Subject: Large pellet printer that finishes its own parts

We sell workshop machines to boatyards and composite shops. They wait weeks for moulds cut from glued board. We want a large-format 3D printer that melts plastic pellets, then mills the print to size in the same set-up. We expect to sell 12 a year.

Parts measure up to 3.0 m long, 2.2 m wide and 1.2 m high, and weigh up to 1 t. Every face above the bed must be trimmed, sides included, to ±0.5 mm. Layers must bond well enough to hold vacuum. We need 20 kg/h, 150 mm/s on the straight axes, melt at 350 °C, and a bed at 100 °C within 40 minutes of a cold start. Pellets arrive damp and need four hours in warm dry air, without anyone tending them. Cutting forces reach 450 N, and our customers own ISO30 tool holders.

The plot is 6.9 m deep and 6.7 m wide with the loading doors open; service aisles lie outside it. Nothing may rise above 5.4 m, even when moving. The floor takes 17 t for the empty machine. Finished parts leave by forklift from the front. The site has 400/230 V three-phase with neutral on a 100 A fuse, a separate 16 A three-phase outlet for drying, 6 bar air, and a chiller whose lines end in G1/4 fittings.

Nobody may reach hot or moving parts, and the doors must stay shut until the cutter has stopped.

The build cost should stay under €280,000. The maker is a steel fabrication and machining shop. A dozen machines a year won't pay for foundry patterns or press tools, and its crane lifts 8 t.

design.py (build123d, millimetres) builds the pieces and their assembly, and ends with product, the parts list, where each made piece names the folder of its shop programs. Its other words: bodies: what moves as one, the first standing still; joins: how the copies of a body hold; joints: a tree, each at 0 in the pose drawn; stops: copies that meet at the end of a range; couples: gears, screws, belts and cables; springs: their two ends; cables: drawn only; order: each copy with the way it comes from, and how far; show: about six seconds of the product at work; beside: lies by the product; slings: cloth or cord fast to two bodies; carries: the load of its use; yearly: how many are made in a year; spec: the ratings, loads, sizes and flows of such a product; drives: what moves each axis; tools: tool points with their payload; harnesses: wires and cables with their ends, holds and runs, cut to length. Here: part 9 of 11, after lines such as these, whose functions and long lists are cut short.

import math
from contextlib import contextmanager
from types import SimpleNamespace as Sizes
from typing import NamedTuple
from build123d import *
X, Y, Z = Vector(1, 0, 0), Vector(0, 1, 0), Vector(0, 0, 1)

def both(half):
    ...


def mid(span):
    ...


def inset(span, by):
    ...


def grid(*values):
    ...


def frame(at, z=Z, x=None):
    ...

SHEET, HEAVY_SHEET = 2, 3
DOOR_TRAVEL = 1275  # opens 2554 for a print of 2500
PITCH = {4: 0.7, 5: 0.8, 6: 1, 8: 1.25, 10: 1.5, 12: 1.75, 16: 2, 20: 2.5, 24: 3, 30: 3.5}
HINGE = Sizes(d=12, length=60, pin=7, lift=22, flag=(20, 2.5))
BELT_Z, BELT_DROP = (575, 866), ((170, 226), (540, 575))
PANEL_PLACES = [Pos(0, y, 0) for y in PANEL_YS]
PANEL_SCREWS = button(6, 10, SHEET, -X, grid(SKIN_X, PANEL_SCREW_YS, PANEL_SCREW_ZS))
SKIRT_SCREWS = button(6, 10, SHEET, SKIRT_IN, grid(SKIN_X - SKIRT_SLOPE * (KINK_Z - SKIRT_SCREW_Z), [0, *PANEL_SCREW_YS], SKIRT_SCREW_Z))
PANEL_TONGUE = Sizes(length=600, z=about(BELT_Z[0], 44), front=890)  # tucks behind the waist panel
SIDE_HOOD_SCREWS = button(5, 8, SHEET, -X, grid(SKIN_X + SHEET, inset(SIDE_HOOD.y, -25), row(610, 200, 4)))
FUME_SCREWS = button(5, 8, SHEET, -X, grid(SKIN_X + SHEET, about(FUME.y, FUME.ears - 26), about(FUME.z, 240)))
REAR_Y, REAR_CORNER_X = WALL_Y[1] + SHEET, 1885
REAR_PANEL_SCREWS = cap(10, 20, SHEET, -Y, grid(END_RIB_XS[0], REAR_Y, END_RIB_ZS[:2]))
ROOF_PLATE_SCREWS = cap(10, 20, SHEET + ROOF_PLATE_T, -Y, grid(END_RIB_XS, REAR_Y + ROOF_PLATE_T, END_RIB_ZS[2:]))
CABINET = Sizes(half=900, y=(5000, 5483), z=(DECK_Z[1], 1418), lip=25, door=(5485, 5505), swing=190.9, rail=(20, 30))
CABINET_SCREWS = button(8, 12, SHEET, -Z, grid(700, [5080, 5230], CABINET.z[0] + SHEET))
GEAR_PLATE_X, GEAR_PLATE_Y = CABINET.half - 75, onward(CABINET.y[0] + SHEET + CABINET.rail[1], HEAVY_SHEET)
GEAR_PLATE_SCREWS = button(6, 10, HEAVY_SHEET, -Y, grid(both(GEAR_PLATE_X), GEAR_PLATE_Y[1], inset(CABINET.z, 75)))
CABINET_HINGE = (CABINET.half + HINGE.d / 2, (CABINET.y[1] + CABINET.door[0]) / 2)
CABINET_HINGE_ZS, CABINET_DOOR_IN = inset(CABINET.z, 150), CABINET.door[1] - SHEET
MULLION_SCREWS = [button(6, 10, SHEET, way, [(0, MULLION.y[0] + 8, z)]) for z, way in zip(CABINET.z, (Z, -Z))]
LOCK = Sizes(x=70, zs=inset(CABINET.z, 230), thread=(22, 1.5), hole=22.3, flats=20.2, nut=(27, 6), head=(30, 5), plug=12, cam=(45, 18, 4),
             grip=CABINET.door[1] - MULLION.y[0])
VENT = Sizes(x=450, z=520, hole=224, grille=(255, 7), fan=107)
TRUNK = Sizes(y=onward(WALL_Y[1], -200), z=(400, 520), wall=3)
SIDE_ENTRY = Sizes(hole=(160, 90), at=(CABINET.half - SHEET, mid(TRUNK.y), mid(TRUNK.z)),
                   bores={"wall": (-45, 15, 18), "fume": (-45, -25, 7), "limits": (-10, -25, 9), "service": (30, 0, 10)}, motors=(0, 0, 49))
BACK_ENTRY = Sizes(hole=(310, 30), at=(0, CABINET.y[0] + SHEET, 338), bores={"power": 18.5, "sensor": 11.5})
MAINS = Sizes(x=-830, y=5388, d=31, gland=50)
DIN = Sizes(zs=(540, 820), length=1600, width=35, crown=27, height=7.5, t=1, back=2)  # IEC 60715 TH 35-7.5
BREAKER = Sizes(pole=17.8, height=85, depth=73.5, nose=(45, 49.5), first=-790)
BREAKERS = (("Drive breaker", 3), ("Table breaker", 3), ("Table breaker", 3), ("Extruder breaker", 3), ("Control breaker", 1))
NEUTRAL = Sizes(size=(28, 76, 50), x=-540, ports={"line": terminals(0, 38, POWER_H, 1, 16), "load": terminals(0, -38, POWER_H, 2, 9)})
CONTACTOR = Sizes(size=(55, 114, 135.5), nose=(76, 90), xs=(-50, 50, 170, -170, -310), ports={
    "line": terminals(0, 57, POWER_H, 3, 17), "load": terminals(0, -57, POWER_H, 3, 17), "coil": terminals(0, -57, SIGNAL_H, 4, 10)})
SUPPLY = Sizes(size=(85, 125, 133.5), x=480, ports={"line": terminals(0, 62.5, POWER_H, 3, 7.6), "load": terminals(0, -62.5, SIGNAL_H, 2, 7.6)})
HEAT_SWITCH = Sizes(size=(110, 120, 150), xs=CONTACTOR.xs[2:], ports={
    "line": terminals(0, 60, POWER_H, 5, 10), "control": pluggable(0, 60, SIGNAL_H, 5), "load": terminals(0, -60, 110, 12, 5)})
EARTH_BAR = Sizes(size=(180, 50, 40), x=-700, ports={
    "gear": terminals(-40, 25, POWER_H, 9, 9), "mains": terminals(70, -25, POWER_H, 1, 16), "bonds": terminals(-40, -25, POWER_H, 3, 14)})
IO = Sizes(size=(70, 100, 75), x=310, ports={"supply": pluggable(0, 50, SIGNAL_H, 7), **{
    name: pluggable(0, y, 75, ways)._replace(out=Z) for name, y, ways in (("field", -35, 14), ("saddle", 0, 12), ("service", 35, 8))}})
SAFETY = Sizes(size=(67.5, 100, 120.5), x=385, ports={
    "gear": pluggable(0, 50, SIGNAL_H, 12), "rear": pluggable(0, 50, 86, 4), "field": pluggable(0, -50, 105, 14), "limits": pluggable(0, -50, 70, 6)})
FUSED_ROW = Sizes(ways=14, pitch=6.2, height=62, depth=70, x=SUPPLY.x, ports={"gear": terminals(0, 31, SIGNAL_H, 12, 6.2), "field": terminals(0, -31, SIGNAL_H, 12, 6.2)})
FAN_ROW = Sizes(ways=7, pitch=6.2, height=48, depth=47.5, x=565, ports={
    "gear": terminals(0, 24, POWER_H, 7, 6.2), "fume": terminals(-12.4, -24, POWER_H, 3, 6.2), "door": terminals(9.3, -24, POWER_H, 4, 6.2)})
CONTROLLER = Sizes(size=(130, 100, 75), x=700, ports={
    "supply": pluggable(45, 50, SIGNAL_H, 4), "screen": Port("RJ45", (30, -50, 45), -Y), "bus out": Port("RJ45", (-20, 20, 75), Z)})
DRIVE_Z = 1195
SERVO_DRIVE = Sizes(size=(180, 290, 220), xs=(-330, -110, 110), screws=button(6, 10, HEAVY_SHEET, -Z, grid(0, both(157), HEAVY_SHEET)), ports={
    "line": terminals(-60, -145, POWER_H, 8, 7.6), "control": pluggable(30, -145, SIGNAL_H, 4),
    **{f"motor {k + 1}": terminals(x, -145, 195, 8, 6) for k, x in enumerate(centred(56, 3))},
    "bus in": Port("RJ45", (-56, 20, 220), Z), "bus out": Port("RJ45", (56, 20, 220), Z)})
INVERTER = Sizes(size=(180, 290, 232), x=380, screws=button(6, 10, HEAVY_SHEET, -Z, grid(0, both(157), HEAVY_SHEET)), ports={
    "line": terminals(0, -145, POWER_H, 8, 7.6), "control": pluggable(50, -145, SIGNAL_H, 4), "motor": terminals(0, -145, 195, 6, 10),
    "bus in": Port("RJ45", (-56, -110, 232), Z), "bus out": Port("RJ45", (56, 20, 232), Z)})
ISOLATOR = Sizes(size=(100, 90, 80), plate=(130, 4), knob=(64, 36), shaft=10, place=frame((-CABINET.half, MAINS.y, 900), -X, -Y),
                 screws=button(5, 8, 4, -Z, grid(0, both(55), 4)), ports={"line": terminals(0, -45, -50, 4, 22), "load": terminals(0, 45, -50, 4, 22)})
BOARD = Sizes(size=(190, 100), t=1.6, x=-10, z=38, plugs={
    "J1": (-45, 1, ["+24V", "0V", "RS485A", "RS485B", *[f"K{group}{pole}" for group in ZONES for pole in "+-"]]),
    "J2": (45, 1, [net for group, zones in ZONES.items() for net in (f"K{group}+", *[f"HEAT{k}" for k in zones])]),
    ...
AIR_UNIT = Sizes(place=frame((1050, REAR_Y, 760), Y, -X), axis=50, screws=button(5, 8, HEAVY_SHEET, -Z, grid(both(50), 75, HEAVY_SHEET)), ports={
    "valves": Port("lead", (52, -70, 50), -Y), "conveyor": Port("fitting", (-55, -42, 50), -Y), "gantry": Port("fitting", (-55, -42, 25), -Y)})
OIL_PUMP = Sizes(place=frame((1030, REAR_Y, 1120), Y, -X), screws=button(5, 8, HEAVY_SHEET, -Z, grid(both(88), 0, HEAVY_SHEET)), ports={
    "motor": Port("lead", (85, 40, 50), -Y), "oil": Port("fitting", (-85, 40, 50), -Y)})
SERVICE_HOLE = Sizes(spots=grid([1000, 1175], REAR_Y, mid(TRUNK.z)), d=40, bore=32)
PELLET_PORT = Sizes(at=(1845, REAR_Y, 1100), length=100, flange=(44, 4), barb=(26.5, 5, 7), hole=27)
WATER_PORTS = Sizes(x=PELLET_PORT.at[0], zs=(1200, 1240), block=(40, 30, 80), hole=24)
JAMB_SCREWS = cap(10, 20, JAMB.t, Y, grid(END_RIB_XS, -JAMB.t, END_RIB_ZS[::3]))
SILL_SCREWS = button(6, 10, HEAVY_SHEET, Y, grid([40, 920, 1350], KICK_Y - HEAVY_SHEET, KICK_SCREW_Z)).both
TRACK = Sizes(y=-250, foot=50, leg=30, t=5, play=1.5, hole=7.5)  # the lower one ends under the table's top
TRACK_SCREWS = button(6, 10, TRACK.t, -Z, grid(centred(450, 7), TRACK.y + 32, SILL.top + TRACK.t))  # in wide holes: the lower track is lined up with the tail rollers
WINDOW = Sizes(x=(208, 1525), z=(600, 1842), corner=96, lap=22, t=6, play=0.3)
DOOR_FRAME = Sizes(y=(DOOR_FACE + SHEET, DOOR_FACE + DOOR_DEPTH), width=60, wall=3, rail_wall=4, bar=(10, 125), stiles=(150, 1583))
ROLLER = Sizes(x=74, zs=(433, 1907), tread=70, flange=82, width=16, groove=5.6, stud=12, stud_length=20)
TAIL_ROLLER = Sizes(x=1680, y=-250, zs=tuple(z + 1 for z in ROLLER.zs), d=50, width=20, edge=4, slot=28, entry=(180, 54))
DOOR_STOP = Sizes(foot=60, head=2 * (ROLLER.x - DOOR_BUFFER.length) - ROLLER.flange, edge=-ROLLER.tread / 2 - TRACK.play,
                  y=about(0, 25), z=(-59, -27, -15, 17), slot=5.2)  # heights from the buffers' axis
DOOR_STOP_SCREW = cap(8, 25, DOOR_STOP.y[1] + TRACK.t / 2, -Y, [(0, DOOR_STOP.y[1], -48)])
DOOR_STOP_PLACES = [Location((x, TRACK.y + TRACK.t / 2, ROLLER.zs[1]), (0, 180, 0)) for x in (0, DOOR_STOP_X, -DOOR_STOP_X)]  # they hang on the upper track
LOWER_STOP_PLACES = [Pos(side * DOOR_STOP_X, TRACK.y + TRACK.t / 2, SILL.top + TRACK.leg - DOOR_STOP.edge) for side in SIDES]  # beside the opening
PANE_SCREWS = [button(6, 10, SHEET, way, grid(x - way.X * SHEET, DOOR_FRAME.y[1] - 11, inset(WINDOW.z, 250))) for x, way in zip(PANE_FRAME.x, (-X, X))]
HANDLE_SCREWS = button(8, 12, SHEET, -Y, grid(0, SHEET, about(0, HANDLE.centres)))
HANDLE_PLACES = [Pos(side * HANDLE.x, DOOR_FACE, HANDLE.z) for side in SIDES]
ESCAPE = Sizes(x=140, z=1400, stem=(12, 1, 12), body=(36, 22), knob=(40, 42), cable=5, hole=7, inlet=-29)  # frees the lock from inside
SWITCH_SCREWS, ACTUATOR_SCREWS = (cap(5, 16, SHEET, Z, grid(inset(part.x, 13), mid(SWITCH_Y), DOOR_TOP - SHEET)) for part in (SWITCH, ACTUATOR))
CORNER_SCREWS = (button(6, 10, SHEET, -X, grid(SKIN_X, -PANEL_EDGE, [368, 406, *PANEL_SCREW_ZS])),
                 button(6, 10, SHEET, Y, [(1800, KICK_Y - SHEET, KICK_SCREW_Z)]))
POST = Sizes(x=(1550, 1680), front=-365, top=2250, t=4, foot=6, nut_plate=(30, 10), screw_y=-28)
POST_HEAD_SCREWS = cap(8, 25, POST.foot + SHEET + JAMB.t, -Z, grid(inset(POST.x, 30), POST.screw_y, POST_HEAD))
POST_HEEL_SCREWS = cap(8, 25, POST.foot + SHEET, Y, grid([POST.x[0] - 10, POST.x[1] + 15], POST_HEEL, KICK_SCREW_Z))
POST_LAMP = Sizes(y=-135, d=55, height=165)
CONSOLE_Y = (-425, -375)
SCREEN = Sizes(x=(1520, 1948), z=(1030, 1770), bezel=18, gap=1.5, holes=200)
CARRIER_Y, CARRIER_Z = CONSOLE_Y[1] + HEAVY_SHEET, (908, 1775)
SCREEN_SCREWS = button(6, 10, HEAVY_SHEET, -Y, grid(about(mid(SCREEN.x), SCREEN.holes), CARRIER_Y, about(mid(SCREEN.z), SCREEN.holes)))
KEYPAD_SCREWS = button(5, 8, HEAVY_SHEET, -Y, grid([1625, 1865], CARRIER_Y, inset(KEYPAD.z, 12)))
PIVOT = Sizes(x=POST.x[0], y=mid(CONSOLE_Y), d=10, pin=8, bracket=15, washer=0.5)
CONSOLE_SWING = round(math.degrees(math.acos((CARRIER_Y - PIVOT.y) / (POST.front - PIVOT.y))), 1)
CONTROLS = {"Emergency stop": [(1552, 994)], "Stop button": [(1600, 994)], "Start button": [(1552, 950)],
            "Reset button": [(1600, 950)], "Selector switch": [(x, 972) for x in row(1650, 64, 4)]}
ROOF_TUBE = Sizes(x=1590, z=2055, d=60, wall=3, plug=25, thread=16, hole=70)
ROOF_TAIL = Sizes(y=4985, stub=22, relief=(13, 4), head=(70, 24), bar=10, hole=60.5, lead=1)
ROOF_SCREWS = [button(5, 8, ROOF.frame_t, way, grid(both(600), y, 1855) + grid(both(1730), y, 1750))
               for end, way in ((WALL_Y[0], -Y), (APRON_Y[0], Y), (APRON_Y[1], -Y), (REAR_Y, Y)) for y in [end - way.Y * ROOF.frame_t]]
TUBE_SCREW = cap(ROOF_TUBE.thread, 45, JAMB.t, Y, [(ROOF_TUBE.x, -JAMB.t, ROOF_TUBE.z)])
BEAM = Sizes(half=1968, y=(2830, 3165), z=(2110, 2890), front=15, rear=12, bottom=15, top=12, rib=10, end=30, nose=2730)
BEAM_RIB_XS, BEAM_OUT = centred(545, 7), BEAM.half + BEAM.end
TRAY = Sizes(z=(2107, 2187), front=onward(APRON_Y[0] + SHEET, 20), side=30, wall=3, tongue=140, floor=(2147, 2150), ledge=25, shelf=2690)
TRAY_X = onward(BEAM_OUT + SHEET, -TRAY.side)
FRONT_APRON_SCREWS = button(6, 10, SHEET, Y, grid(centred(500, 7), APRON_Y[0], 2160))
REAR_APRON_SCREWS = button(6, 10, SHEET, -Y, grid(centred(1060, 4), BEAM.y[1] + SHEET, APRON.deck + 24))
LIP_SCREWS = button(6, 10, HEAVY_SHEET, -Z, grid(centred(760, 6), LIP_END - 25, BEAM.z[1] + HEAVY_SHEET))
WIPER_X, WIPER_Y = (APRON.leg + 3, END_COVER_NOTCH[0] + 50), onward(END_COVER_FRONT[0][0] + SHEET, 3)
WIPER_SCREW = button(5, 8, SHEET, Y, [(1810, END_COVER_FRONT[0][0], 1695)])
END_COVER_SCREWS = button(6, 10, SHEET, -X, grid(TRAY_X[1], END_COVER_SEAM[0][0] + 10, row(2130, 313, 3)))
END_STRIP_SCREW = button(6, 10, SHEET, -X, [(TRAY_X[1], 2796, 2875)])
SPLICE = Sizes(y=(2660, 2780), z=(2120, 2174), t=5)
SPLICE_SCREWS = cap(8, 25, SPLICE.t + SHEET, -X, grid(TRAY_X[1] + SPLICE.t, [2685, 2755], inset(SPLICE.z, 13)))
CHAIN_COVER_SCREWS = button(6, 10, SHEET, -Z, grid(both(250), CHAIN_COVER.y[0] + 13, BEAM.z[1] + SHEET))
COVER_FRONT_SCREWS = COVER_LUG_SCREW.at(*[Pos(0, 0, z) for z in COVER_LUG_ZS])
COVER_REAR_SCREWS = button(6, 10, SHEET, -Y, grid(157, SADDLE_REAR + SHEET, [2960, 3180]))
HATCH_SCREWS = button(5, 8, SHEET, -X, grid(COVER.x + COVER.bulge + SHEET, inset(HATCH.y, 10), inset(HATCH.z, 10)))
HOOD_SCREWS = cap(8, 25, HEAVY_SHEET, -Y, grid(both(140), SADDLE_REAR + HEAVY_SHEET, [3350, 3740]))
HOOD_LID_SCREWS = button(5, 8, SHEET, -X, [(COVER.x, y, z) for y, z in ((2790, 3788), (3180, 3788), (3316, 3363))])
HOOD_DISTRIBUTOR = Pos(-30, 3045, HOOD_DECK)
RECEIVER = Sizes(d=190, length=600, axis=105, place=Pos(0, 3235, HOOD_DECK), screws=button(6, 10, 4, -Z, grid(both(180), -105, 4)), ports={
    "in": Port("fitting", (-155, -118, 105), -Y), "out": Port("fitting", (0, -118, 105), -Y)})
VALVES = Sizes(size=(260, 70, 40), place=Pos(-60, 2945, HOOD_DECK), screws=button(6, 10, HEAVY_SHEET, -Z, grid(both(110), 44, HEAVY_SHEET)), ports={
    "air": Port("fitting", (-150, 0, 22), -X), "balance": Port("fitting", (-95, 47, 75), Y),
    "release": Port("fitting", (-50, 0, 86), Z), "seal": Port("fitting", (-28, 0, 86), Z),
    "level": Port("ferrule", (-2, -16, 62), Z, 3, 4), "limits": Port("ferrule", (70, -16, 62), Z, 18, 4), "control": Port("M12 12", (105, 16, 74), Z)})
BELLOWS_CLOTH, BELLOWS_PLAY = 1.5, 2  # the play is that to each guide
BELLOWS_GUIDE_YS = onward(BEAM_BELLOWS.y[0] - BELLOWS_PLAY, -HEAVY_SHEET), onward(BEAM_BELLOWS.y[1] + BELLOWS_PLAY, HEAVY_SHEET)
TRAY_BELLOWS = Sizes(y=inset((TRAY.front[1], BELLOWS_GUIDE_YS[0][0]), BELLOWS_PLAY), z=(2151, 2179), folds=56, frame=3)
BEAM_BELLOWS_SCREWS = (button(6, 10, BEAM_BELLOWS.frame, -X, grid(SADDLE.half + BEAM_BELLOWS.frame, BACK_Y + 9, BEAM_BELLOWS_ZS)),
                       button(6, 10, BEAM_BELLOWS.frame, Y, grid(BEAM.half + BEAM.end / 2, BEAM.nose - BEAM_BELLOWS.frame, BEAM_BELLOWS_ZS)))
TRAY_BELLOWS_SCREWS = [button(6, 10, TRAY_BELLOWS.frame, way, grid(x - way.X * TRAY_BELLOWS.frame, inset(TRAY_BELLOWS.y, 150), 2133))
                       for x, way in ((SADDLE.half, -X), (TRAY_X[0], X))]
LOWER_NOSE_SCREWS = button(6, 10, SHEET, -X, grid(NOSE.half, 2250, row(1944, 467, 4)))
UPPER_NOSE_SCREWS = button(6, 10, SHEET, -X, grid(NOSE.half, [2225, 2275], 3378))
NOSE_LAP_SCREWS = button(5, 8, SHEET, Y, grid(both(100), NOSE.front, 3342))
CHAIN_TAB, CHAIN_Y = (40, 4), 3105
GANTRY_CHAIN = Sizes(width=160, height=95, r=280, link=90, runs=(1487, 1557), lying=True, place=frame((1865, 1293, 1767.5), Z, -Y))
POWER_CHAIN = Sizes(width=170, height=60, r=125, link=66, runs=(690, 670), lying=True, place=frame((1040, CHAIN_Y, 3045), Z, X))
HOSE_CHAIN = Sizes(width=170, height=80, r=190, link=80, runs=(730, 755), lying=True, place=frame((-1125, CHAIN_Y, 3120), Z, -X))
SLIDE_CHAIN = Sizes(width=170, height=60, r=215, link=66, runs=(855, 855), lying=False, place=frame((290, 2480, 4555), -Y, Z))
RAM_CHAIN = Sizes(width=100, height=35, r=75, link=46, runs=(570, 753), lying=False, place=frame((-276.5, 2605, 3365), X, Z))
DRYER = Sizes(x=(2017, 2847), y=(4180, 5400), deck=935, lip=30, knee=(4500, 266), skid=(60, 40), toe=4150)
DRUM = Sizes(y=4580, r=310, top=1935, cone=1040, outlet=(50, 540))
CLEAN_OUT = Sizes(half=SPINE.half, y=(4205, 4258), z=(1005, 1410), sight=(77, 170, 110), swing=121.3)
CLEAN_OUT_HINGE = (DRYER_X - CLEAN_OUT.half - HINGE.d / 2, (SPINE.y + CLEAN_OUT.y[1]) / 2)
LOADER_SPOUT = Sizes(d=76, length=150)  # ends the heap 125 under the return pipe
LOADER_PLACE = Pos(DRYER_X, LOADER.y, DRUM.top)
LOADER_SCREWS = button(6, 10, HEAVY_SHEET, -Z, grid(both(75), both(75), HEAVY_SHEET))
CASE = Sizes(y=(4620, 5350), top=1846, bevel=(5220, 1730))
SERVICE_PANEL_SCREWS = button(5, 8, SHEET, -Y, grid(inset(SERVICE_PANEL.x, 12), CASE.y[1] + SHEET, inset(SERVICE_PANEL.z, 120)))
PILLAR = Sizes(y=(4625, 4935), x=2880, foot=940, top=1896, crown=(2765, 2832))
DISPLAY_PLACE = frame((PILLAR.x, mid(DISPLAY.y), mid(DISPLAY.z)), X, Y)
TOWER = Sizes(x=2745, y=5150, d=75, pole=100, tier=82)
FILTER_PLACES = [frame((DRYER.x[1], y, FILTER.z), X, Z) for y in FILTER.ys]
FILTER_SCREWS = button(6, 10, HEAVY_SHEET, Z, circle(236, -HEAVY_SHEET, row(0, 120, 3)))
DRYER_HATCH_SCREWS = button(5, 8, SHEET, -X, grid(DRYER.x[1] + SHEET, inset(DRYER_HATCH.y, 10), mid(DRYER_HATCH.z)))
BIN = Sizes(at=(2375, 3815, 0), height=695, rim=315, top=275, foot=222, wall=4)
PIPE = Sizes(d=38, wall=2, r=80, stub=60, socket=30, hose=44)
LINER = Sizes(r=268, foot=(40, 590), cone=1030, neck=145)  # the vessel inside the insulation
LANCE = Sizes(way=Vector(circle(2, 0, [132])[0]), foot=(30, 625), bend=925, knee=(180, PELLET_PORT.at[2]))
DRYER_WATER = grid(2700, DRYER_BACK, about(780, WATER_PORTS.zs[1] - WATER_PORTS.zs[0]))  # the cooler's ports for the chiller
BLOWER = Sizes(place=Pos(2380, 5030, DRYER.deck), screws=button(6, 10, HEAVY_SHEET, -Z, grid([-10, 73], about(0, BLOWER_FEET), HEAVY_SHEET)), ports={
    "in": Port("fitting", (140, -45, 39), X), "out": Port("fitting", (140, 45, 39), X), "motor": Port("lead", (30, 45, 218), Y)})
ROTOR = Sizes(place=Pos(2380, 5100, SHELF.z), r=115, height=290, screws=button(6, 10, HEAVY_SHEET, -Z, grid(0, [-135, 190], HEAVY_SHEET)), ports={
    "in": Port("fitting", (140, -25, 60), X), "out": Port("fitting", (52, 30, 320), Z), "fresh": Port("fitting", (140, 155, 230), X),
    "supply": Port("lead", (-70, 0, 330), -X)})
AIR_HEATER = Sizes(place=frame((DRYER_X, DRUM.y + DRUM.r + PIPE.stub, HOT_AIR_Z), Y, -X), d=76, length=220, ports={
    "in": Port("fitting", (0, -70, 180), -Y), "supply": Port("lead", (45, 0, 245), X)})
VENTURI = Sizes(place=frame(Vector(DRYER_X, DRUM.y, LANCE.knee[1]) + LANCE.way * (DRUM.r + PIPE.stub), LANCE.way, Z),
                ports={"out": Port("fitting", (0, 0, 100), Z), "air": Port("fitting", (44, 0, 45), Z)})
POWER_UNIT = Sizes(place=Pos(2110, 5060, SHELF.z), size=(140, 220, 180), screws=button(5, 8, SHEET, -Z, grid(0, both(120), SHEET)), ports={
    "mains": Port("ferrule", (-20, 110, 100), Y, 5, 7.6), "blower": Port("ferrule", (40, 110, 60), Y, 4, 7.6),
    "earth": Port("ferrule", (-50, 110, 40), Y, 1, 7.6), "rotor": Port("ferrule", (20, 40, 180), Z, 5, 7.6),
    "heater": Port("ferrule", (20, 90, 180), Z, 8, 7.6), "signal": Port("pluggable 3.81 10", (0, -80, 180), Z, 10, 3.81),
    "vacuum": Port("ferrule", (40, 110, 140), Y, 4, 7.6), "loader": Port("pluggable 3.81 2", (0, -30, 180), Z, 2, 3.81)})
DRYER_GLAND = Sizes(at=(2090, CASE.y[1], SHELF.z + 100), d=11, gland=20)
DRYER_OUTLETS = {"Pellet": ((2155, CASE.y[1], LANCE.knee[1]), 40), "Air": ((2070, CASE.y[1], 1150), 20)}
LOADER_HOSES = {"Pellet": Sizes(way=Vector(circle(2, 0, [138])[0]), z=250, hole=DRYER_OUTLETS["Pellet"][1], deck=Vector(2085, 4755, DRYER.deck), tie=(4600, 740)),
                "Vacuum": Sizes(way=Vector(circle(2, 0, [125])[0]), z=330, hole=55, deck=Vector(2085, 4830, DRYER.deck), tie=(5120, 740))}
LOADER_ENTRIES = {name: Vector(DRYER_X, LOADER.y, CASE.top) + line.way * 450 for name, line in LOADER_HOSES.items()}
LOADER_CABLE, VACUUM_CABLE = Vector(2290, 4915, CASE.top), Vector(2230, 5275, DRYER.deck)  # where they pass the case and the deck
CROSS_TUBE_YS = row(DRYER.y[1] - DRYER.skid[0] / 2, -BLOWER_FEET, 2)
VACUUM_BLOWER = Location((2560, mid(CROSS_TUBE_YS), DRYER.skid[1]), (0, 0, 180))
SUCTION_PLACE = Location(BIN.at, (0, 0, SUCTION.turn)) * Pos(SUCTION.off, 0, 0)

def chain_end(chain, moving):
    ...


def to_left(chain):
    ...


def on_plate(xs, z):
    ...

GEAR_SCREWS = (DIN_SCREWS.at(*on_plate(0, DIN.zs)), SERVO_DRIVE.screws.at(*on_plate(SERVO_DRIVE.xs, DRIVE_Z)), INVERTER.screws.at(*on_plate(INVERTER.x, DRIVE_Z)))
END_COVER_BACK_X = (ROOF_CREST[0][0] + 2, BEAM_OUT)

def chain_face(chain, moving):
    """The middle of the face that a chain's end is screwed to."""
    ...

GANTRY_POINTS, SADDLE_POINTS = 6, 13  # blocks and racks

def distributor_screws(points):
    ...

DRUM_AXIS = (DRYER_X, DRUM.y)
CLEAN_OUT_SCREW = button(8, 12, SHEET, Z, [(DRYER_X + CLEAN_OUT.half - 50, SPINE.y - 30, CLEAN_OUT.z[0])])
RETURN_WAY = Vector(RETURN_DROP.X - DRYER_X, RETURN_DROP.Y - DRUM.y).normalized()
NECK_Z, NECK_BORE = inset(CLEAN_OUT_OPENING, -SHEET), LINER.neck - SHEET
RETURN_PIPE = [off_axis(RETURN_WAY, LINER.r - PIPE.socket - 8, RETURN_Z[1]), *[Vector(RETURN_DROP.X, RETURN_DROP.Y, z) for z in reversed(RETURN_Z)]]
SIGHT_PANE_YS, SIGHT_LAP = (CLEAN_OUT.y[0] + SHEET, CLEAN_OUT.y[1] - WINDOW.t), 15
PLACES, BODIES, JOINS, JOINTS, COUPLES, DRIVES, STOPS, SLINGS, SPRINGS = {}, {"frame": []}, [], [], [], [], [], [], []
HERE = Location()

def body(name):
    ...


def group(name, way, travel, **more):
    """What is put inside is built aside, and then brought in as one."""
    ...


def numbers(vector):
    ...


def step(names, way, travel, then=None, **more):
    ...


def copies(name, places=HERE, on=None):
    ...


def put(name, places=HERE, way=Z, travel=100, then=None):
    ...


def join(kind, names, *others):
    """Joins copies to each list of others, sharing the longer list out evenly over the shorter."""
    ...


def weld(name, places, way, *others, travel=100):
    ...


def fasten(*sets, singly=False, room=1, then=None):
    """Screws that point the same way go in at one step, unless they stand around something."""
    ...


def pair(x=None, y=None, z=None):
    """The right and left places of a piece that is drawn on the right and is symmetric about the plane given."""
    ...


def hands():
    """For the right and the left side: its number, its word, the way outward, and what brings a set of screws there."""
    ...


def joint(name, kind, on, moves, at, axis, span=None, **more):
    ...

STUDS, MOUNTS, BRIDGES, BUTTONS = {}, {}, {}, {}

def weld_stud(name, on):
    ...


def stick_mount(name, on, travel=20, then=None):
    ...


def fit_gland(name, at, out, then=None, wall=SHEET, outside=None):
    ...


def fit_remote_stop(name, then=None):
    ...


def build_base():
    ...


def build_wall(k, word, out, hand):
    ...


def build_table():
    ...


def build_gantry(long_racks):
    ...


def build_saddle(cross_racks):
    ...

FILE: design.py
def fit_chain(name, chain, fixed, moving, way, left=False):
    """Its bend rolls between two bodies. A lying chain is listed with the body that drags it, an upright one with the body that it stands on"""
    step(copies(f"Drag chain for {name}", (to_left(chain) if left else HERE) * chain.place, moving if chain.lying else fixed), way, 250)
    for end, holder in enumerate((fixed, moving)):
        with body(holder):
            fasten(chain_end(chain, end).left if left else chain_end(chain, end))


def fit_chains():
    with body("saddle"):
        with group("hood", Y, 100):
            shell = put("Hood shell")
            for k, word, out, _ in hands():
                side = weld(f"{word} hood side", HERE, out, shell)
                rise = chain_face((POWER_CHAIN, HOSE_CHAIN)[k], True).Z - chain_face(POWER_CHAIN, True).Z
                weld("Hood chain bracket", Pos(0, 0, rise) * pair(y=CHAIN_Y)[k], -out, side)
        fasten(HOOD_SCREWS)
    fit_chain("saddle cables", POWER_CHAIN, "gantry", "saddle", X)
    fit_chain("saddle hoses", HOSE_CHAIN, "gantry", "saddle", -X)
    with body("saddle"):
        for name, place, screws in (("Valve island", VALVES.place, VALVES.screws), ("Saddle oil distributor", HOOD_DISTRIBUTOR, distributor_screws(SADDLE_POINTS)),
                                    ("Air receiver", RECEIVER.place, RECEIVER.screws)):
            put(name, place, Z, 750)
            fasten(screws.at(place))
    fit_chain("ram", RAM_CHAIN, "saddle", "ram", Z)
    for k, _, out, _ in hands():
        fit_chain("print slide", SLIDE_CHAIN, "saddle", "print slide", out, k)
        fit_chain("gantry", GANTRY_CHAIN, "frame", "gantry", out, k)


def cover_cross_rails():
    for _, word, _, hand in hands():
        bellows = step(copies(f"Folding bellows {word.lower()} of saddle", HERE, "saddle"), Z, TRAY.ledge + BELLOWS_PLAY, Y * -750)
        fasten(hand(BEAM_BELLOWS_SCREWS[1]))
        with body("saddle"):
            fasten(hand(BEAM_BELLOWS_SCREWS[0]))
        SLINGS.append(bellows + ["saddle", "gantry"])
    with group("beam lip", Z, 40, then=X * 2 * BEAM_OUT):
        lip = put("Beam lip")
        weld("Tray ledge", frame((0, BELLOWS_GUIDE_YS[1][1], BEAM.z[1] - TRAY.ledge), -Y, X), -Z, lip)
    fasten(LIP_SCREWS)


def cover_saddle():
    for k, word, out, hand in hands():
        with body("saddle"):
            if k:
                put("Left saddle cover", HERE, out, 300)
            else:
                with group("right saddle cover", out, 300):
                    weld("Saddle cover shoulder", HERE, X, put("Right saddle cover"))
                    put("Drive hatch", HERE, X)
                    fasten(HATCH_SCREWS)
            fasten(hand(COVER_FRONT_SCREWS), hand(COVER_REAR_SCREWS))
    with body("saddle"):
        put("Hood lid", HERE, (Y + Z).normalized())
        fasten(HOOD_LID_SCREWS.both)
    with body("print slide"):
        with group("upper slide cover", -Y, 300):
            cover = put("Upper slide cover")
            weld("Slide cover lap", HERE, Y, cover)
            for _, word, out, _ in hands():
                weld(f"{word} cover wing", HERE, out, cover)
        put("Lower slide cover", HERE, -Y, 300)
        fasten(UPPER_NOSE_SCREWS.both, LOWER_NOSE_SCREWS.both, NOSE_LAP_SCREWS)


def cover_gantry():
    put("Chain cover", travel=80)
    fasten(CHAIN_COVER_SCREWS)
    for k, word, out, hand in hands():
        bellows = step(copies("Folding bellows on tray", pair(y=mid(TRAY_BELLOWS.y))[k], "saddle"), -Y, 700)
        with body("saddle"):
            fasten(hand(TRAY_BELLOWS_SCREWS[0]), then=Z * -150)
        SLINGS.append(bellows + ["saddle", "gantry"])
    with group("tray", -Y, 750):
        front = put("Tray front tube")
        weld("Tray ledge", [Pos(0, TRAY.front[1], z) for z in (TRAY.floor[0], TRAY_BELLOWS.z[1] + BELLOWS_PLAY)], Y, front)
        weld("Tray side tube", pair(z=mid(TRAY.z)), Y, front)
    for k, word, out, hand in hands():
        fasten(hand(TRAY_BELLOWS_SCREWS[1]))
        with group(f"{word.lower()} end cover", out, 400):
            cover = put("End cover", pair(x=BEAM_OUT + SHEET / 2)[k])
            weld("End cover back", pair(x=mid(END_COVER_BACK_X))[k], -out, cover)
            toe = weld(f"{word} end cover toe", HERE, -out, cover)
            join("glue", put("Wiper flap", pair(y=mid(WIPER_Y))[k], -Z, 200), toe)
            fasten(hand(WIPER_SCREW))
        put("End cover strip", pair(x=BEAM_OUT + SHEET / 2)[k], out)
        put("Splice plate", pair(x=TRAY_X[1] + SPLICE.t / 2)[k], out)
        fasten(hand(END_COVER_SCREWS), hand(END_STRIP_SCREW), hand(SPLICE_SCREWS))
    put("Front apron", HERE, -Y)
    put("Rear apron", HERE, Y, 250)
    fasten(FRONT_APRON_SCREWS, REAR_APRON_SCREWS)


def weld_hinges(name, at, zs, way, to, turn=0):
    return weld(name, [Pos(*at, z) * Rot(0, 0, turn) for z in zs], way, to)


def fit_cabinet_gear():
    plate = put("Cabinet mounting plate")
    lower, upper = rails = put("Gear rail", on_plate(0, DIN.zs), Y, 30)
    fasten(GEAR_SCREWS[0])
    for name in ("Lower duct", "Upper duct", "Riser duct"):
        join("glue", put(name, HERE, Y), plate)

    def clip(name, xs, rail):
        return join("snap", put(name, on_plate(xs, DIN.zs[rails.index(rail)]), Y, 160), [rail])

    edge, breakers = BREAKER.first, []
    for name, poles in BREAKERS:
        breakers += clip(name, edge + poles * BREAKER.pole / 2, upper)
        edge += poles * BREAKER.pole
    join("clamp", put("Busbar", on_plate((BREAKER.first + edge) / 2, DIN.zs[1]), Z, 30), breakers)
    clip("Neutral terminals", NEUTRAL.x, upper)
    clip("Contactor", CONTACTOR.xs, upper)
    clip("Power supply", SUPPLY.x, upper)
    clip("Heater switch", HEAT_SWITCH.xs, lower)
    for name, sizes in (("Earth bar", EARTH_BAR), ("Input module", IO), ("Safety relay", SAFETY), ("Fused terminals", FUSED_ROW),
                        ("Fan terminals", FAN_ROW), ("Motion controller", CONTROLLER)):
        clip(name, sizes.x, lower)
    carrier = clip("Board carrier", BOARD.x, lower)
    join("snap", put("Heater board", PLACES["Board carrier"][0] * Pos(0, 0, BOARD.z), Y, 30), carrier)
    put("Servo drive", on_plate(SERVO_DRIVE.xs, DRIVE_Z), Y)
    put("Spindle inverter", on_plate(INVERTER.x, DRIVE_Z), Y)
    fasten(*GEAR_SCREWS[1:])


def build_cabinet_door(k, word, out):
    name, at, side = f"{word.lower()} cabinet door", (out.X * CABINET_HINGE[0], CABINET_HINGE[1]), pair(z=mid(CABINET.z))[k]
    locks = {f"{level} {word.lower()} lock": frame((out.X * LOCK.x, CABINET.door[1], z), Y, -out) for level, z in zip(("lower", "upper"), LOCK.zs)}
    with body(name), group(name, Z, HINGE.lift + 5, then=Y * 150):
        door = put("Cabinet door", side)
        weld_hinges(f"{word} hinge socket", at, CABINET_HINGE_ZS, out, door)
        weld_stud(f"{word.lower()} door", door)
        join("glue", put("Cabinet seal", side, -Y, 30), door)
        stick_mount(f"{word.lower()} door", door)
        housings = put("Lock housing", list(locks.values()), Y, 60)
        put("Lock nut", [place * frame(Z * -SHEET, -Z, X) for place in locks.values()], -Y, 60)
    joint(name, "hinge", "frame", name, (*at, mid(CABINET.z)), Z * -out.X, (0, CABINET.swing), lifts_off=True, after=dict.fromkeys(locks, 90))
    vent_place = side * frame((VENT.x, CABINET.door[1], VENT.z), Y, -X)
    for (lock, place), housing in zip(locks.items(), housings):
        cam, = step(copies("Lock cam", place, lock), -Y, 60, [vent_place.position - place.position, Y * 200])
        joint(lock, "hinge", name, lock, place.position, Y, (0, 90), holds_by=[housing, cam])
    join("snap", step(copies(("Cabinet fan", "Cabinet outlet")[k], vent_place, name), Y, 120), door)
    STOPS.append({"joint": name, "at": CABINET.swing, "between": door + [f"{word} rear panel-1"]})


def build_rear():
    with group("cabinet", Z, 30, then=Y * 350):
        shell, sides = put("Cabinet shell"), []
        weld("Cabinet rail", pair(x=GEAR_PLATE_X), Y, shell, travel=550)
        for k, word, out, _ in hands():
            sides += weld(f"{word} cabinet side", HERE, out, shell)
            weld_hinges(f"{word} hinge pin", (out.X * CABINET_HINGE[0], CABINET_HINGE[1]), CABINET_HINGE_ZS, out, sides[k:])
            weld("Cable trunk", pair(z=mid(TRUNK.z))[k], out, sides[k:])
        for k, word, out, _ in hands():
            x, y, z = SIDE_ENTRY.at
            join("snap", put(f"{word} entry plate", frame((out.X * x, y, z), -out, Y * -out.X), -out, 50, Y * 450), sides[k:k + 1])
        stick_mount("cabinet", sides[:1])
        fit_remote_stop("rear", Y * 200)
        weld_stud("cabinet", shell)
        with group("cabinet gear", Y, 550):
            fit_cabinet_gear()
        fasten(GEAR_PLATE_SCREWS)
    fasten(CABINET_SCREWS.both)
    join("snap", put("Heater entry plate", frame(BACK_ENTRY.at, Y, X), Y, 300, [Z * 60, Y * 250]), shell)
    for k, word, out, hand in hands():
        with group(f"{word.lower()} rear panel", out, 100):
            panel = put(f"{word} rear panel")
            if not k:
                weld("Pellet port", frame(PELLET_PORT.at, Y), Y, panel)
                weld("Water port block", HERE, Y, panel)
                put("Water fitting", [frame((WATER_PORTS.x, REAR_Y, z), -Y) for z in WATER_PORTS.zs], -Y, 20)
        fasten(hand(REAR_PANEL_SCREWS))
    put("Service grommet", [frame(at, Y) for at in SERVICE_HOLE.spots], Y, 20)
    for name, sizes in (("Air unit", AIR_UNIT), ("Oil pump", OIL_PUMP)):
        put(name, sizes.place, Y)
        fasten(sizes.screws.at(sizes.place))
    fit_gland("Mains gland", (MAINS.x, MAINS.y, CABINET.z[0]), -Z)
    switch = step(copies("Main switch", ISOLATOR.place) + copies("Main switch handle", ISOLATOR.place, "main switch"), -X, 100)
    fasten(ISOLATOR.screws.at(ISOLATOR.place))
    joint("main switch", "hinge", "frame", "main switch", ISOLATOR.place.position, -X, (0, 90), holds_by=switch)


def close_cabinet():
    put("Cabinet mullion", HERE, Y)
    fasten(*MULLION_SCREWS)
    for k, word, out, _ in hands():
        build_cabinet_door(k, word, out)

def build_front_frame():
    with group("front frame", -Y, 300):
        sill = put("Sill")
        weld("Sill apron", HERE, -Z, sill)
        jambs = [weld(f"{word} jamb", HERE, out, sill)[0] for _, word, out, _ in hands()]
        weld("Post nut plate", HERE, -Y, jambs[:1])
        weld("Roller post", pair(x=TAIL_ROLLER.x), -Y, jambs)
        header = weld("Header", HERE, -Y, jambs, travel=300)
        weld("Upper door track", HERE, -Y, header)
        weld("Cable gutter", HERE, Z, header)
    fasten(JAMB_SCREWS.both, SILL_SCREWS)
    put("Lower door track", HERE, -Y)
    fasten(TRACK_SCREWS)
    fit_remote_stop("inside", Y * -250)
    put("Tail roller", [frame(at, -Y) for at in grid(both(TAIL_ROLLER.x)[::-1], TAIL_ROLLER.y, TAIL_ROLLER.zs)], -Y, 30)


def build_roof():
    for name, gantry_end in zip(("front", "rear"), ROOF_SCREWS[1:3]):
        with body("gantry"):
            SLINGS.append(put(f"Folding bellows {name} roof", HERE, Z, 520) + ["gantry", "frame"])
            fasten(gantry_end)
    for _, word, out, _ in hands():
        place = frame((out.X * ROOF_TUBE.x, 0, ROOF_TUBE.z), Y)
        with group(f"{word.lower()} roof tube", Y, REAR_Y + 300):
            part = put("Roof tube", place)
            weld("Roof tube end", place, -Y, part)
            weld("Roof tube end", place * Pos(0, 0, ROOF_TAIL.y - ROOF_TUBE.plug), Y, part)
    put("Roof end plate", HERE, Y, 300)
    fasten(ROOF_PLATE_SCREWS.both, TUBE_SCREW.both, ROOF_SCREWS[0], ROOF_SCREWS[3])
    put("Roof tube tail", [frame(at, Y) for at in grid(both(ROOF_TUBE.x)[::-1], ROOF_TAIL.y, ROOF_TUBE.z)], Y, 400)


def fit_door_stop(place, *ways):
    """Gives its buffers, which look these ways."""
    put("Door stop", place, Plane(place).z_dir, 40)
    fasten(DOOR_STOP_SCREW.at(place))
    return [put("Door buffer", frame(place.position + way * DOOR_STOP.head / 2, way), way, 20)[0] for way in ways]


def build_doors():
    middle = fit_door_stop(DOOR_STOP_PLACES[0], X, -X)
    for k, word, out, hand in hands():
        name = f"{word.lower()} door"
        with body(name), group(name, out, TAIL_ROLLER.x - TAIL_ROLLER.entry[0], then=Y * -300):
            skin = put(f"{word} door")
            levels = [Pos(0, 0, z) * pair(z=0)[k] for z in ROLLER.zs]
            bars = weld("Door roller bar", levels, Y, skin)
            rails = weld("Door rail", levels, Y, skin, bars)
            weld("Door stile", [Pos(out * x) for x in DOOR_FRAME.stiles], Y, skin, rails[:1], rails[1:])
            window = pair(x=mid(WINDOW.x))[k]
            put("Door pane", window, Y)
            put("Pane frame", window, Y)
            fasten(*[screws.at(window) for screws in PANE_SCREWS])
            put("Door handle", HANDLE_PLACES[k], -Y)
            fasten(HANDLE_SCREWS.at(HANDLE_PLACES[k]))
            rollers = put("Door roller", [frame((out.X * x, y, z), Y) for x, y, z in grid(ROLLER.x, DOOR_FRAME.y[1], ROLLER.zs)], Y, 30)
            put(("Door switch target", "Door switch")[k])
            fasten((ACTUATOR_SCREWS, SWITCH_SCREWS)[k])
            if k:
                stick_mount("sliding door", skin)
                put("Escape release", frame((-ESCAPE.x, DOOR_FRAME.y[1], ESCAPE.z), Y), Y, 30)
        stops = fit_door_stop(LOWER_STOP_PLACES[k], -out) + fit_door_stop(DOOR_STOP_PLACES[k + 1], -out)
        joint(name, "slide", "frame", name, (0, TRACK.y, ROLLER.zs[0]), out, (0, DOOR_TRAVEL))
        STOPS.append({"joint": name, "at": 0, "between": rollers[1:] + middle[k:k + 1]})
        STOPS.extend({"joint": name, "at": DOOR_TRAVEL, "between": list(meeting)} for meeting in zip(rollers, stops))
        put(f"{word} corner cover", HERE, out, 500)
        fasten(hand(CORNER_SCREWS[0]))


def build_console():
    def on_pivot(z, way=Z):
        return frame((PIVOT.x, PIVOT.y, z), way, X)

    under, over = CARRIER_Z[0] - PIVOT.washer, CARRIER_Z[1] + PIVOT.washer
    with group("console post", X, 500):
        face = put("Post face")
        left = weld("Post side", HERE, -X, face)
        back = weld("Post back", HERE, X, left, travel=150)
        right = weld("Post side", Pos(POST.x[1] - POST.x[0] - POST.t, 0, 0), X, face, back)
        weld("Post head plate", HERE, -Z, left, right)
        weld("Post heel plate", HERE, Y, left, right)
        weld("Console bracket", [on_pivot(under - PIVOT.bracket), on_pivot(over)], -Y, face)
        put("Signal lamp", Pos(mid(POST.x), POST_LAMP.y, POST.top))
    fasten(POST_HEAD_SCREWS, POST_HEEL_SCREWS, CORNER_SCREWS[1].both)
    with body("console"), group("console", -Y, 100):
        put("Keypad case")
        for name, spots in CONTROLS.items():
            BUTTONS[name] = put(name, [frame((x, CONSOLE_Y[0], z), -Y, X) for x, z in spots], -Y, 60)
            put("Ring nut", [frame((x, CONSOLE_Y[0] + SHEET, z), Y) for x, z in spots], Y, 60)
        carrier = put("Console carrier", HERE, Y)
        join("glue", step(copies("Screen case") + copies("Screen glass"), -Y, 100)[1:], ["Screen case-1"])
        fasten(KEYPAD_SCREWS, SCREEN_SCREWS)
        bumper = join("glue", put("Console bumper", frame((POST.x[1] - 15, CARRIER_Y, mid(SCREEN.z)), Y), Y), carrier)
    washers = put("Wave washer", [on_pivot(under), on_pivot(CARRIER_Z[1])], -Y, 50)
    put("Console pivot", on_pivot(under - PIVOT.bracket, -Z), -Z, 30)
    put("Console pivot", on_pivot(over + PIVOT.bracket), Z, 30)
    joint("console", "hinge", "frame", "console", on_pivot(over).position, -Z, (0, CONSOLE_SWING), holds_by=washers[1:] + carrier)
    STOPS.extend([{"joint": "console", "at": 0, "between": bumper + face}, {"joint": "console", "at": CONSOLE_SWING, "between": carrier + left}])


def fit_panels():
    put("Fan panel", PANEL_PLACES[0], X)
    fasten(PANEL_SCREWS.at(PANEL_PLACES[0]))
    put("Fume filter fan", HERE, X)
    fasten(FUME_SCREWS)
    for k, word, out, hand in hands():
        places = [place * pair(y=0)[k] for place in PANEL_PLACES]
        put("Upper panel", places[not k:], out)
        for n, place in enumerate(places):
            with group(f"{word.lower()} lower panel {n + 1}", -Z, PANEL_TONGUE.z[1] - BELT_Z[0] + 3, then=out * 150):
                panel = put("Lower panel", place) if n else put(f"{word} front lower panel", PANEL_PLACES[0])
                weld("Panel tongue", place if n else Pos(0, PANEL_TONGUE.front, 0) * pair(y=0)[k], -out, panel)
        fasten(hand(PANEL_SCREWS.at(*PANEL_PLACES[not k:])), hand(SKIRT_SCREWS.at(*PANEL_PLACES)))
    put("Side hood", HERE, X, 250)
    fasten(SIDE_HOOD_SCREWS)


def fit_dryer_gear(down_pipe, return_pipe, lance, case):
    """All of it comes in by the service opening."""
    join("clamp", put("Return air cooler", frame(RETURN_PIPE[-1], -Z, X), -Z, PIPE.socket + 5, [Y * 250, X * -100, Y * 450]), return_pipe)
    for name, sizes in (("Dryer blower", BLOWER), ("Dryer power unit", POWER_UNIT), ("Desiccant rotor", ROTOR)):
        way_out = [X * 250] * (sizes is POWER_UNIT) + [Y * 550]
        put(name, sizes.place, Z, 35, way_out)
        fasten(sizes.screws.at(sizes.place), singly=True, then=[X * 200, Z * 30, Y * 550])
        if sizes is POWER_UNIT:
            fit_gland("Dryer gland", DRYER_GLAND.at, Y, way_out)
            join("clamp", put("Air heater", AIR_HEATER.place, Y, PIPE.socket + 5, [Z * -150, Y * 450]), down_pipe)
    join("clamp", put("Pellet venturi", VENTURI.place, LANCE.way, PIPE.socket + 5, [Y * 350, X * 300, Y * 250]), lance)
    stick_mount("dryer", case)
    for name, (at, _) in DRYER_OUTLETS.items():
        put(f"{name} hose grommet", frame(at, Y), Y, 20)


def fit_loader():
    put("Dryer blower", VACUUM_BLOWER, Z, 20, Y * -1300)
    fasten(BLOWER.screws.at(VACUUM_BLOWER), singly=True, then=[X * -300, Y * -1300])
    fit_gland("Dryer gland", VACUUM_CABLE, Z, wall=HEAVY_SHEET, outside=[Z * 30 + X * 40, Y * 250])
    put("Vacuum loader", LOADER_PLACE, Z, LOADER_SPOUT.length + 20)
    fasten(LOADER_SCREWS.at(LOADER_PLACE))
    for name, at in (*LOADER_ENTRIES.items(), ("Air", LOADER_CABLE)):
        put(f"{name} hose grommet", Pos(at), Z, 30)
    stick_mount("loader", ["Drying hopper lid-1"])
    for name in LOADER_HOSES:
        stick_mount(f"{name} hose", ["Left stand side-1"], DRYER.lip + 10, Y * -1300)


def build_drying_hopper():
    axis, through = Pos(DRUM_AXIS), PIPE.stub + DRUM.r - LINER.r + 10
    hopper = put("Drying hopper")
    necks = [weld("Hopper neck", axis * place, -Y, hopper)[0] for place in pair(z=mid(NECK_Z))]
    join("weld", necks[1:], necks[:1])
    liner = weld("Hopper liner", HERE, Z, necks, travel=1050)
    lance = join("weld", step(copies("Pellet lance"), -LANCE.way, through, Z * 1400), hopper, liner)
    with group("down pipe", -Y, through, then=Z * 1250):
        down_pipe = join("weld", put("Down pipe"), hopper, liner)
        weld("Diffuser", HERE, -Z, down_pipe)
    return_pipe = weld("Return pipe", HERE, RETURN_WAY, hopper, liner, travel=through)
    join("clamp", put("Return strainer", frame(RETURN_PIPE[0], -RETURN_WAY, Z), -RETURN_WAY, PIPE.socket + 5, Z * 250), return_pipe)
    socket = weld("Drain socket", axis, -Z, weld("Liner cone", HERE, -Z, liner, travel=500))
    weld("Drying hopper cone", HERE, -Z, hopper, socket, travel=550)
    put("Hopper insulation", axis, "poured")
    weld("Drying hopper lid", HERE, Z, hopper, liner)
    put("Drain plug", frame((*DRUM_AXIS, DRUM.outlet[1]), -Z), -Z)
    return hopper, necks, lance, down_pipe, return_pipe


def build_dryer():
    hinge_zs, hinge = inset(CLEAN_OUT.z, 70), (*CLEAN_OUT_HINGE, mid(CLEAN_OUT.z))
    with group("dryer", X, 500):
        skids = put("Dryer skid", [Pos(x, 0, 0) for x in inset(DRYER.x, DRYER.skid[0] / 2)[::-1]])
        weld("Dryer cross tube", [Pos(0, y - CROSS_TUBE_YS[0], 0) for y in CROSS_TUBE_YS], Z, skids[:1], skids[1:])
        sides = [weld(f"{word} stand side", HERE, Z, skids[k:k + 1])[0] for k, word, _, _ in hands()]
        deck = weld("Dryer deck", HERE, Z, sides, travel=950)
        weld("Water port block", Pos(Vector(DRYER_WATER[0]) - (WATER_PORTS.x, REAR_Y, WATER_PORTS.zs[0])), Y, deck)
        put("Water fitting", [frame(at, -Y) for at in DRYER_WATER], -Y, 20)
        with group("drying hopper", Z, 450):
            hopper, necks, lance, down_pipe, return_pipe = build_drying_hopper()
        join("weld", hopper, deck)
        front = weld("Dryer front", HERE, -Y, hopper, necks, deck, travel=200)
        weld_hinges("Right hinge pin", CLEAN_OUT_HINGE, hinge_zs, -X, front, 180)
        weld("Dryer door catch", HERE, -Y, front)
        case = weld("Dryer case", HERE, Y, deck, travel=300)
        flanks = weld("Right case side", HERE, X, case, deck, travel=150)
        shelf = weld("Dryer shelf", HERE, -X, flanks, travel=900)
        weld_stud("dryer", shelf)
        weld("Left case side", HERE, -X, case, deck, shelf, travel=150)
        pillar = weld("Dryer pillar", HERE, X, flanks, case)
        weld("Dryer pillar cheek", Pos(0, PILLAR.y[0], 0), X, pillar, travel=150)
        weld("Dryer pillar cheek", Pos(0, PILLAR.y[1] - SHEET, 0), Y, pillar)
        with body("dryer door"), group("dryer door", Z, HINGE.lift + 5, turn={"at": list(hinge), "axis": numbers(-Z), "angle": 90}):
            door = put("Dryer door")
            weld_hinges("Right hinge socket", CLEAN_OUT_HINGE, hinge_zs, -X, door, 180)
            _, *pad = join("glue", put("Sight pane", HERE, Y) + put("Dryer door seal", HERE, Y), door)
            join("glue", put("Sight pane", Pos(0, SIGHT_PANE_YS[1] - SIGHT_PANE_YS[0], 0), Y), pad)
        with body("dryer door screw"):
            fasten(CLEAN_OUT_SCREW)
        join("snap", step(copies("Dryer controller", DISPLAY_PLACE) + copies("Dryer display", DISPLAY_PLACE), X, 60)[:1], pillar)
        put("Dryer filter", FILTER_PLACES, X, 200)
        fasten(FILTER_SCREWS.at(*FILTER_PLACES), singly=True, room=180)
        fit_dryer_gear(down_pipe, return_pipe, lance, case)
        fit_loader()
        step([copies(name, Pos(TOWER.x, TOWER.y, CASE.top))[0] for name in ("Tower pole", "Red tier", "Green tier", "Yellow tier")], Z, 50)
        put("Dryer gland nut", frame((TOWER.x, TOWER.y, CASE.top - SHEET), -Z), -Z, 200, Y * 350)  # the tower's stem has the glands' thread
        put("Dryer hatch", HERE, X)
        put("Dryer service panel", HERE, Y)
        fasten(DRYER_HATCH_SCREWS, SERVICE_PANEL_SCREWS)
    turns = 360 * math.ceil(CLEAN_OUT_SCREW.length / PITCH[CLEAN_OUT_SCREW.d])
    joint("dryer door screw", "screw", "frame", "dryer door screw", CLEAN_OUT_SCREW.seats[0][0], -Z, (0, turns), pitch=PITCH[CLEAN_OUT_SCREW.d], comes_out=True)
    joint("dryer door", "hinge", "frame", "dryer door", hinge, -Z, (0, CLEAN_OUT.swing), after={"dryer door screw": turns})  # it lifts off once open
    STOPS.append({"joint": "dryer door", "at": CLEAN_OUT.swing, "between": door + ["Upper panel-3"]})
    pellet_bin = put("Pellet bin", Pos(BIN.at), X, 500)
    join("clamp", put("Suction lance", SUCTION_PLACE, Z, BIN.height + 20), pellet_bin)


def build_machine():
    build_base()
    long_racks = [build_wall(*side) for side in hands()]
    build_table()
    with body("gantry"):
        cross_racks = build_gantry(long_racks)
    with body("saddle"):
        build_saddle(cross_racks)
    build_rear()
    with body("gantry"):
        cover_cross_rails()
    fit_chains()
    cover_saddle()
    with body("gantry"):
        cover_gantry()
    build_front_frame()
    build_roof()
    build_doors()
    build_console()
    fit_panels()
    close_cabinet()
    build_dryer()


build_machine()


# ======================================================================================== Wiring and hoses

HARNESSES = []
LEAD_OUT = {"ferrule": 5, "screw": 2, "ring": 11, "pluggable": 10, "RJ45": 22, "M8": 30, "M12": 40, "M17": 52, "M23": 64, "M40": 90}  # from a mouth to the free cable
ANGLED_PLUG = (24.5, 5.5)  # out of the socket, and sideways
COLOURS = {"L1": "brown", "L2": "black", "L3": "grey", "N": "blue", "PE": "green-yellow"}
CORE_COLOURS = "white brown green yellow grey pink blue red black violet orange tan".split()
PHASES = ("L1", "L2", "L3")
STOP_CHANNELS = ["stop 1a", "stop 1b", "stop 2a", "stop 2b"]
PELLET_HOSE = "antistatic PU pellet hose, bore 25"


def spot(vector):
    return [round(v, 1) + 0 for v in vector]


def bent(corners, r):
    """Points along a line whose corners are rounded to r, or as far as there is room; and its length."""
    corners = [p for k, p in enumerate(corners) if not k or (p - corners[k - 1]).length > 0.01]
    legs = [b - a for a, b in zip(corners, corners[1:])]
    halves = [0, *[math.radians(a.get_angle(b)) / 2 for a, b in zip(legs, legs[1:])], 0]
    points, length = [], sum(leg.length for leg in legs)
    for k, (corner, before, after) in enumerate(zip(corners[1:], legs, legs[1:]), 1):
        if halves[k] > 0.01:
            last, tan, following = map(math.tan, halves[k - 1:k + 2])
            radius = min(r, 0.95 * before.length / (last + tan), 0.95 * after.length / (tan + following))
            before, after = before.normalized(), after.normalized()
            points += [corner - before * radius * tan, corner + (after - before).normalized() * radius * (math.hypot(1, tan) - 1), corner + after * radius * tan]
            length -= 2 * radius * (tan - halves[k])
    return points, length
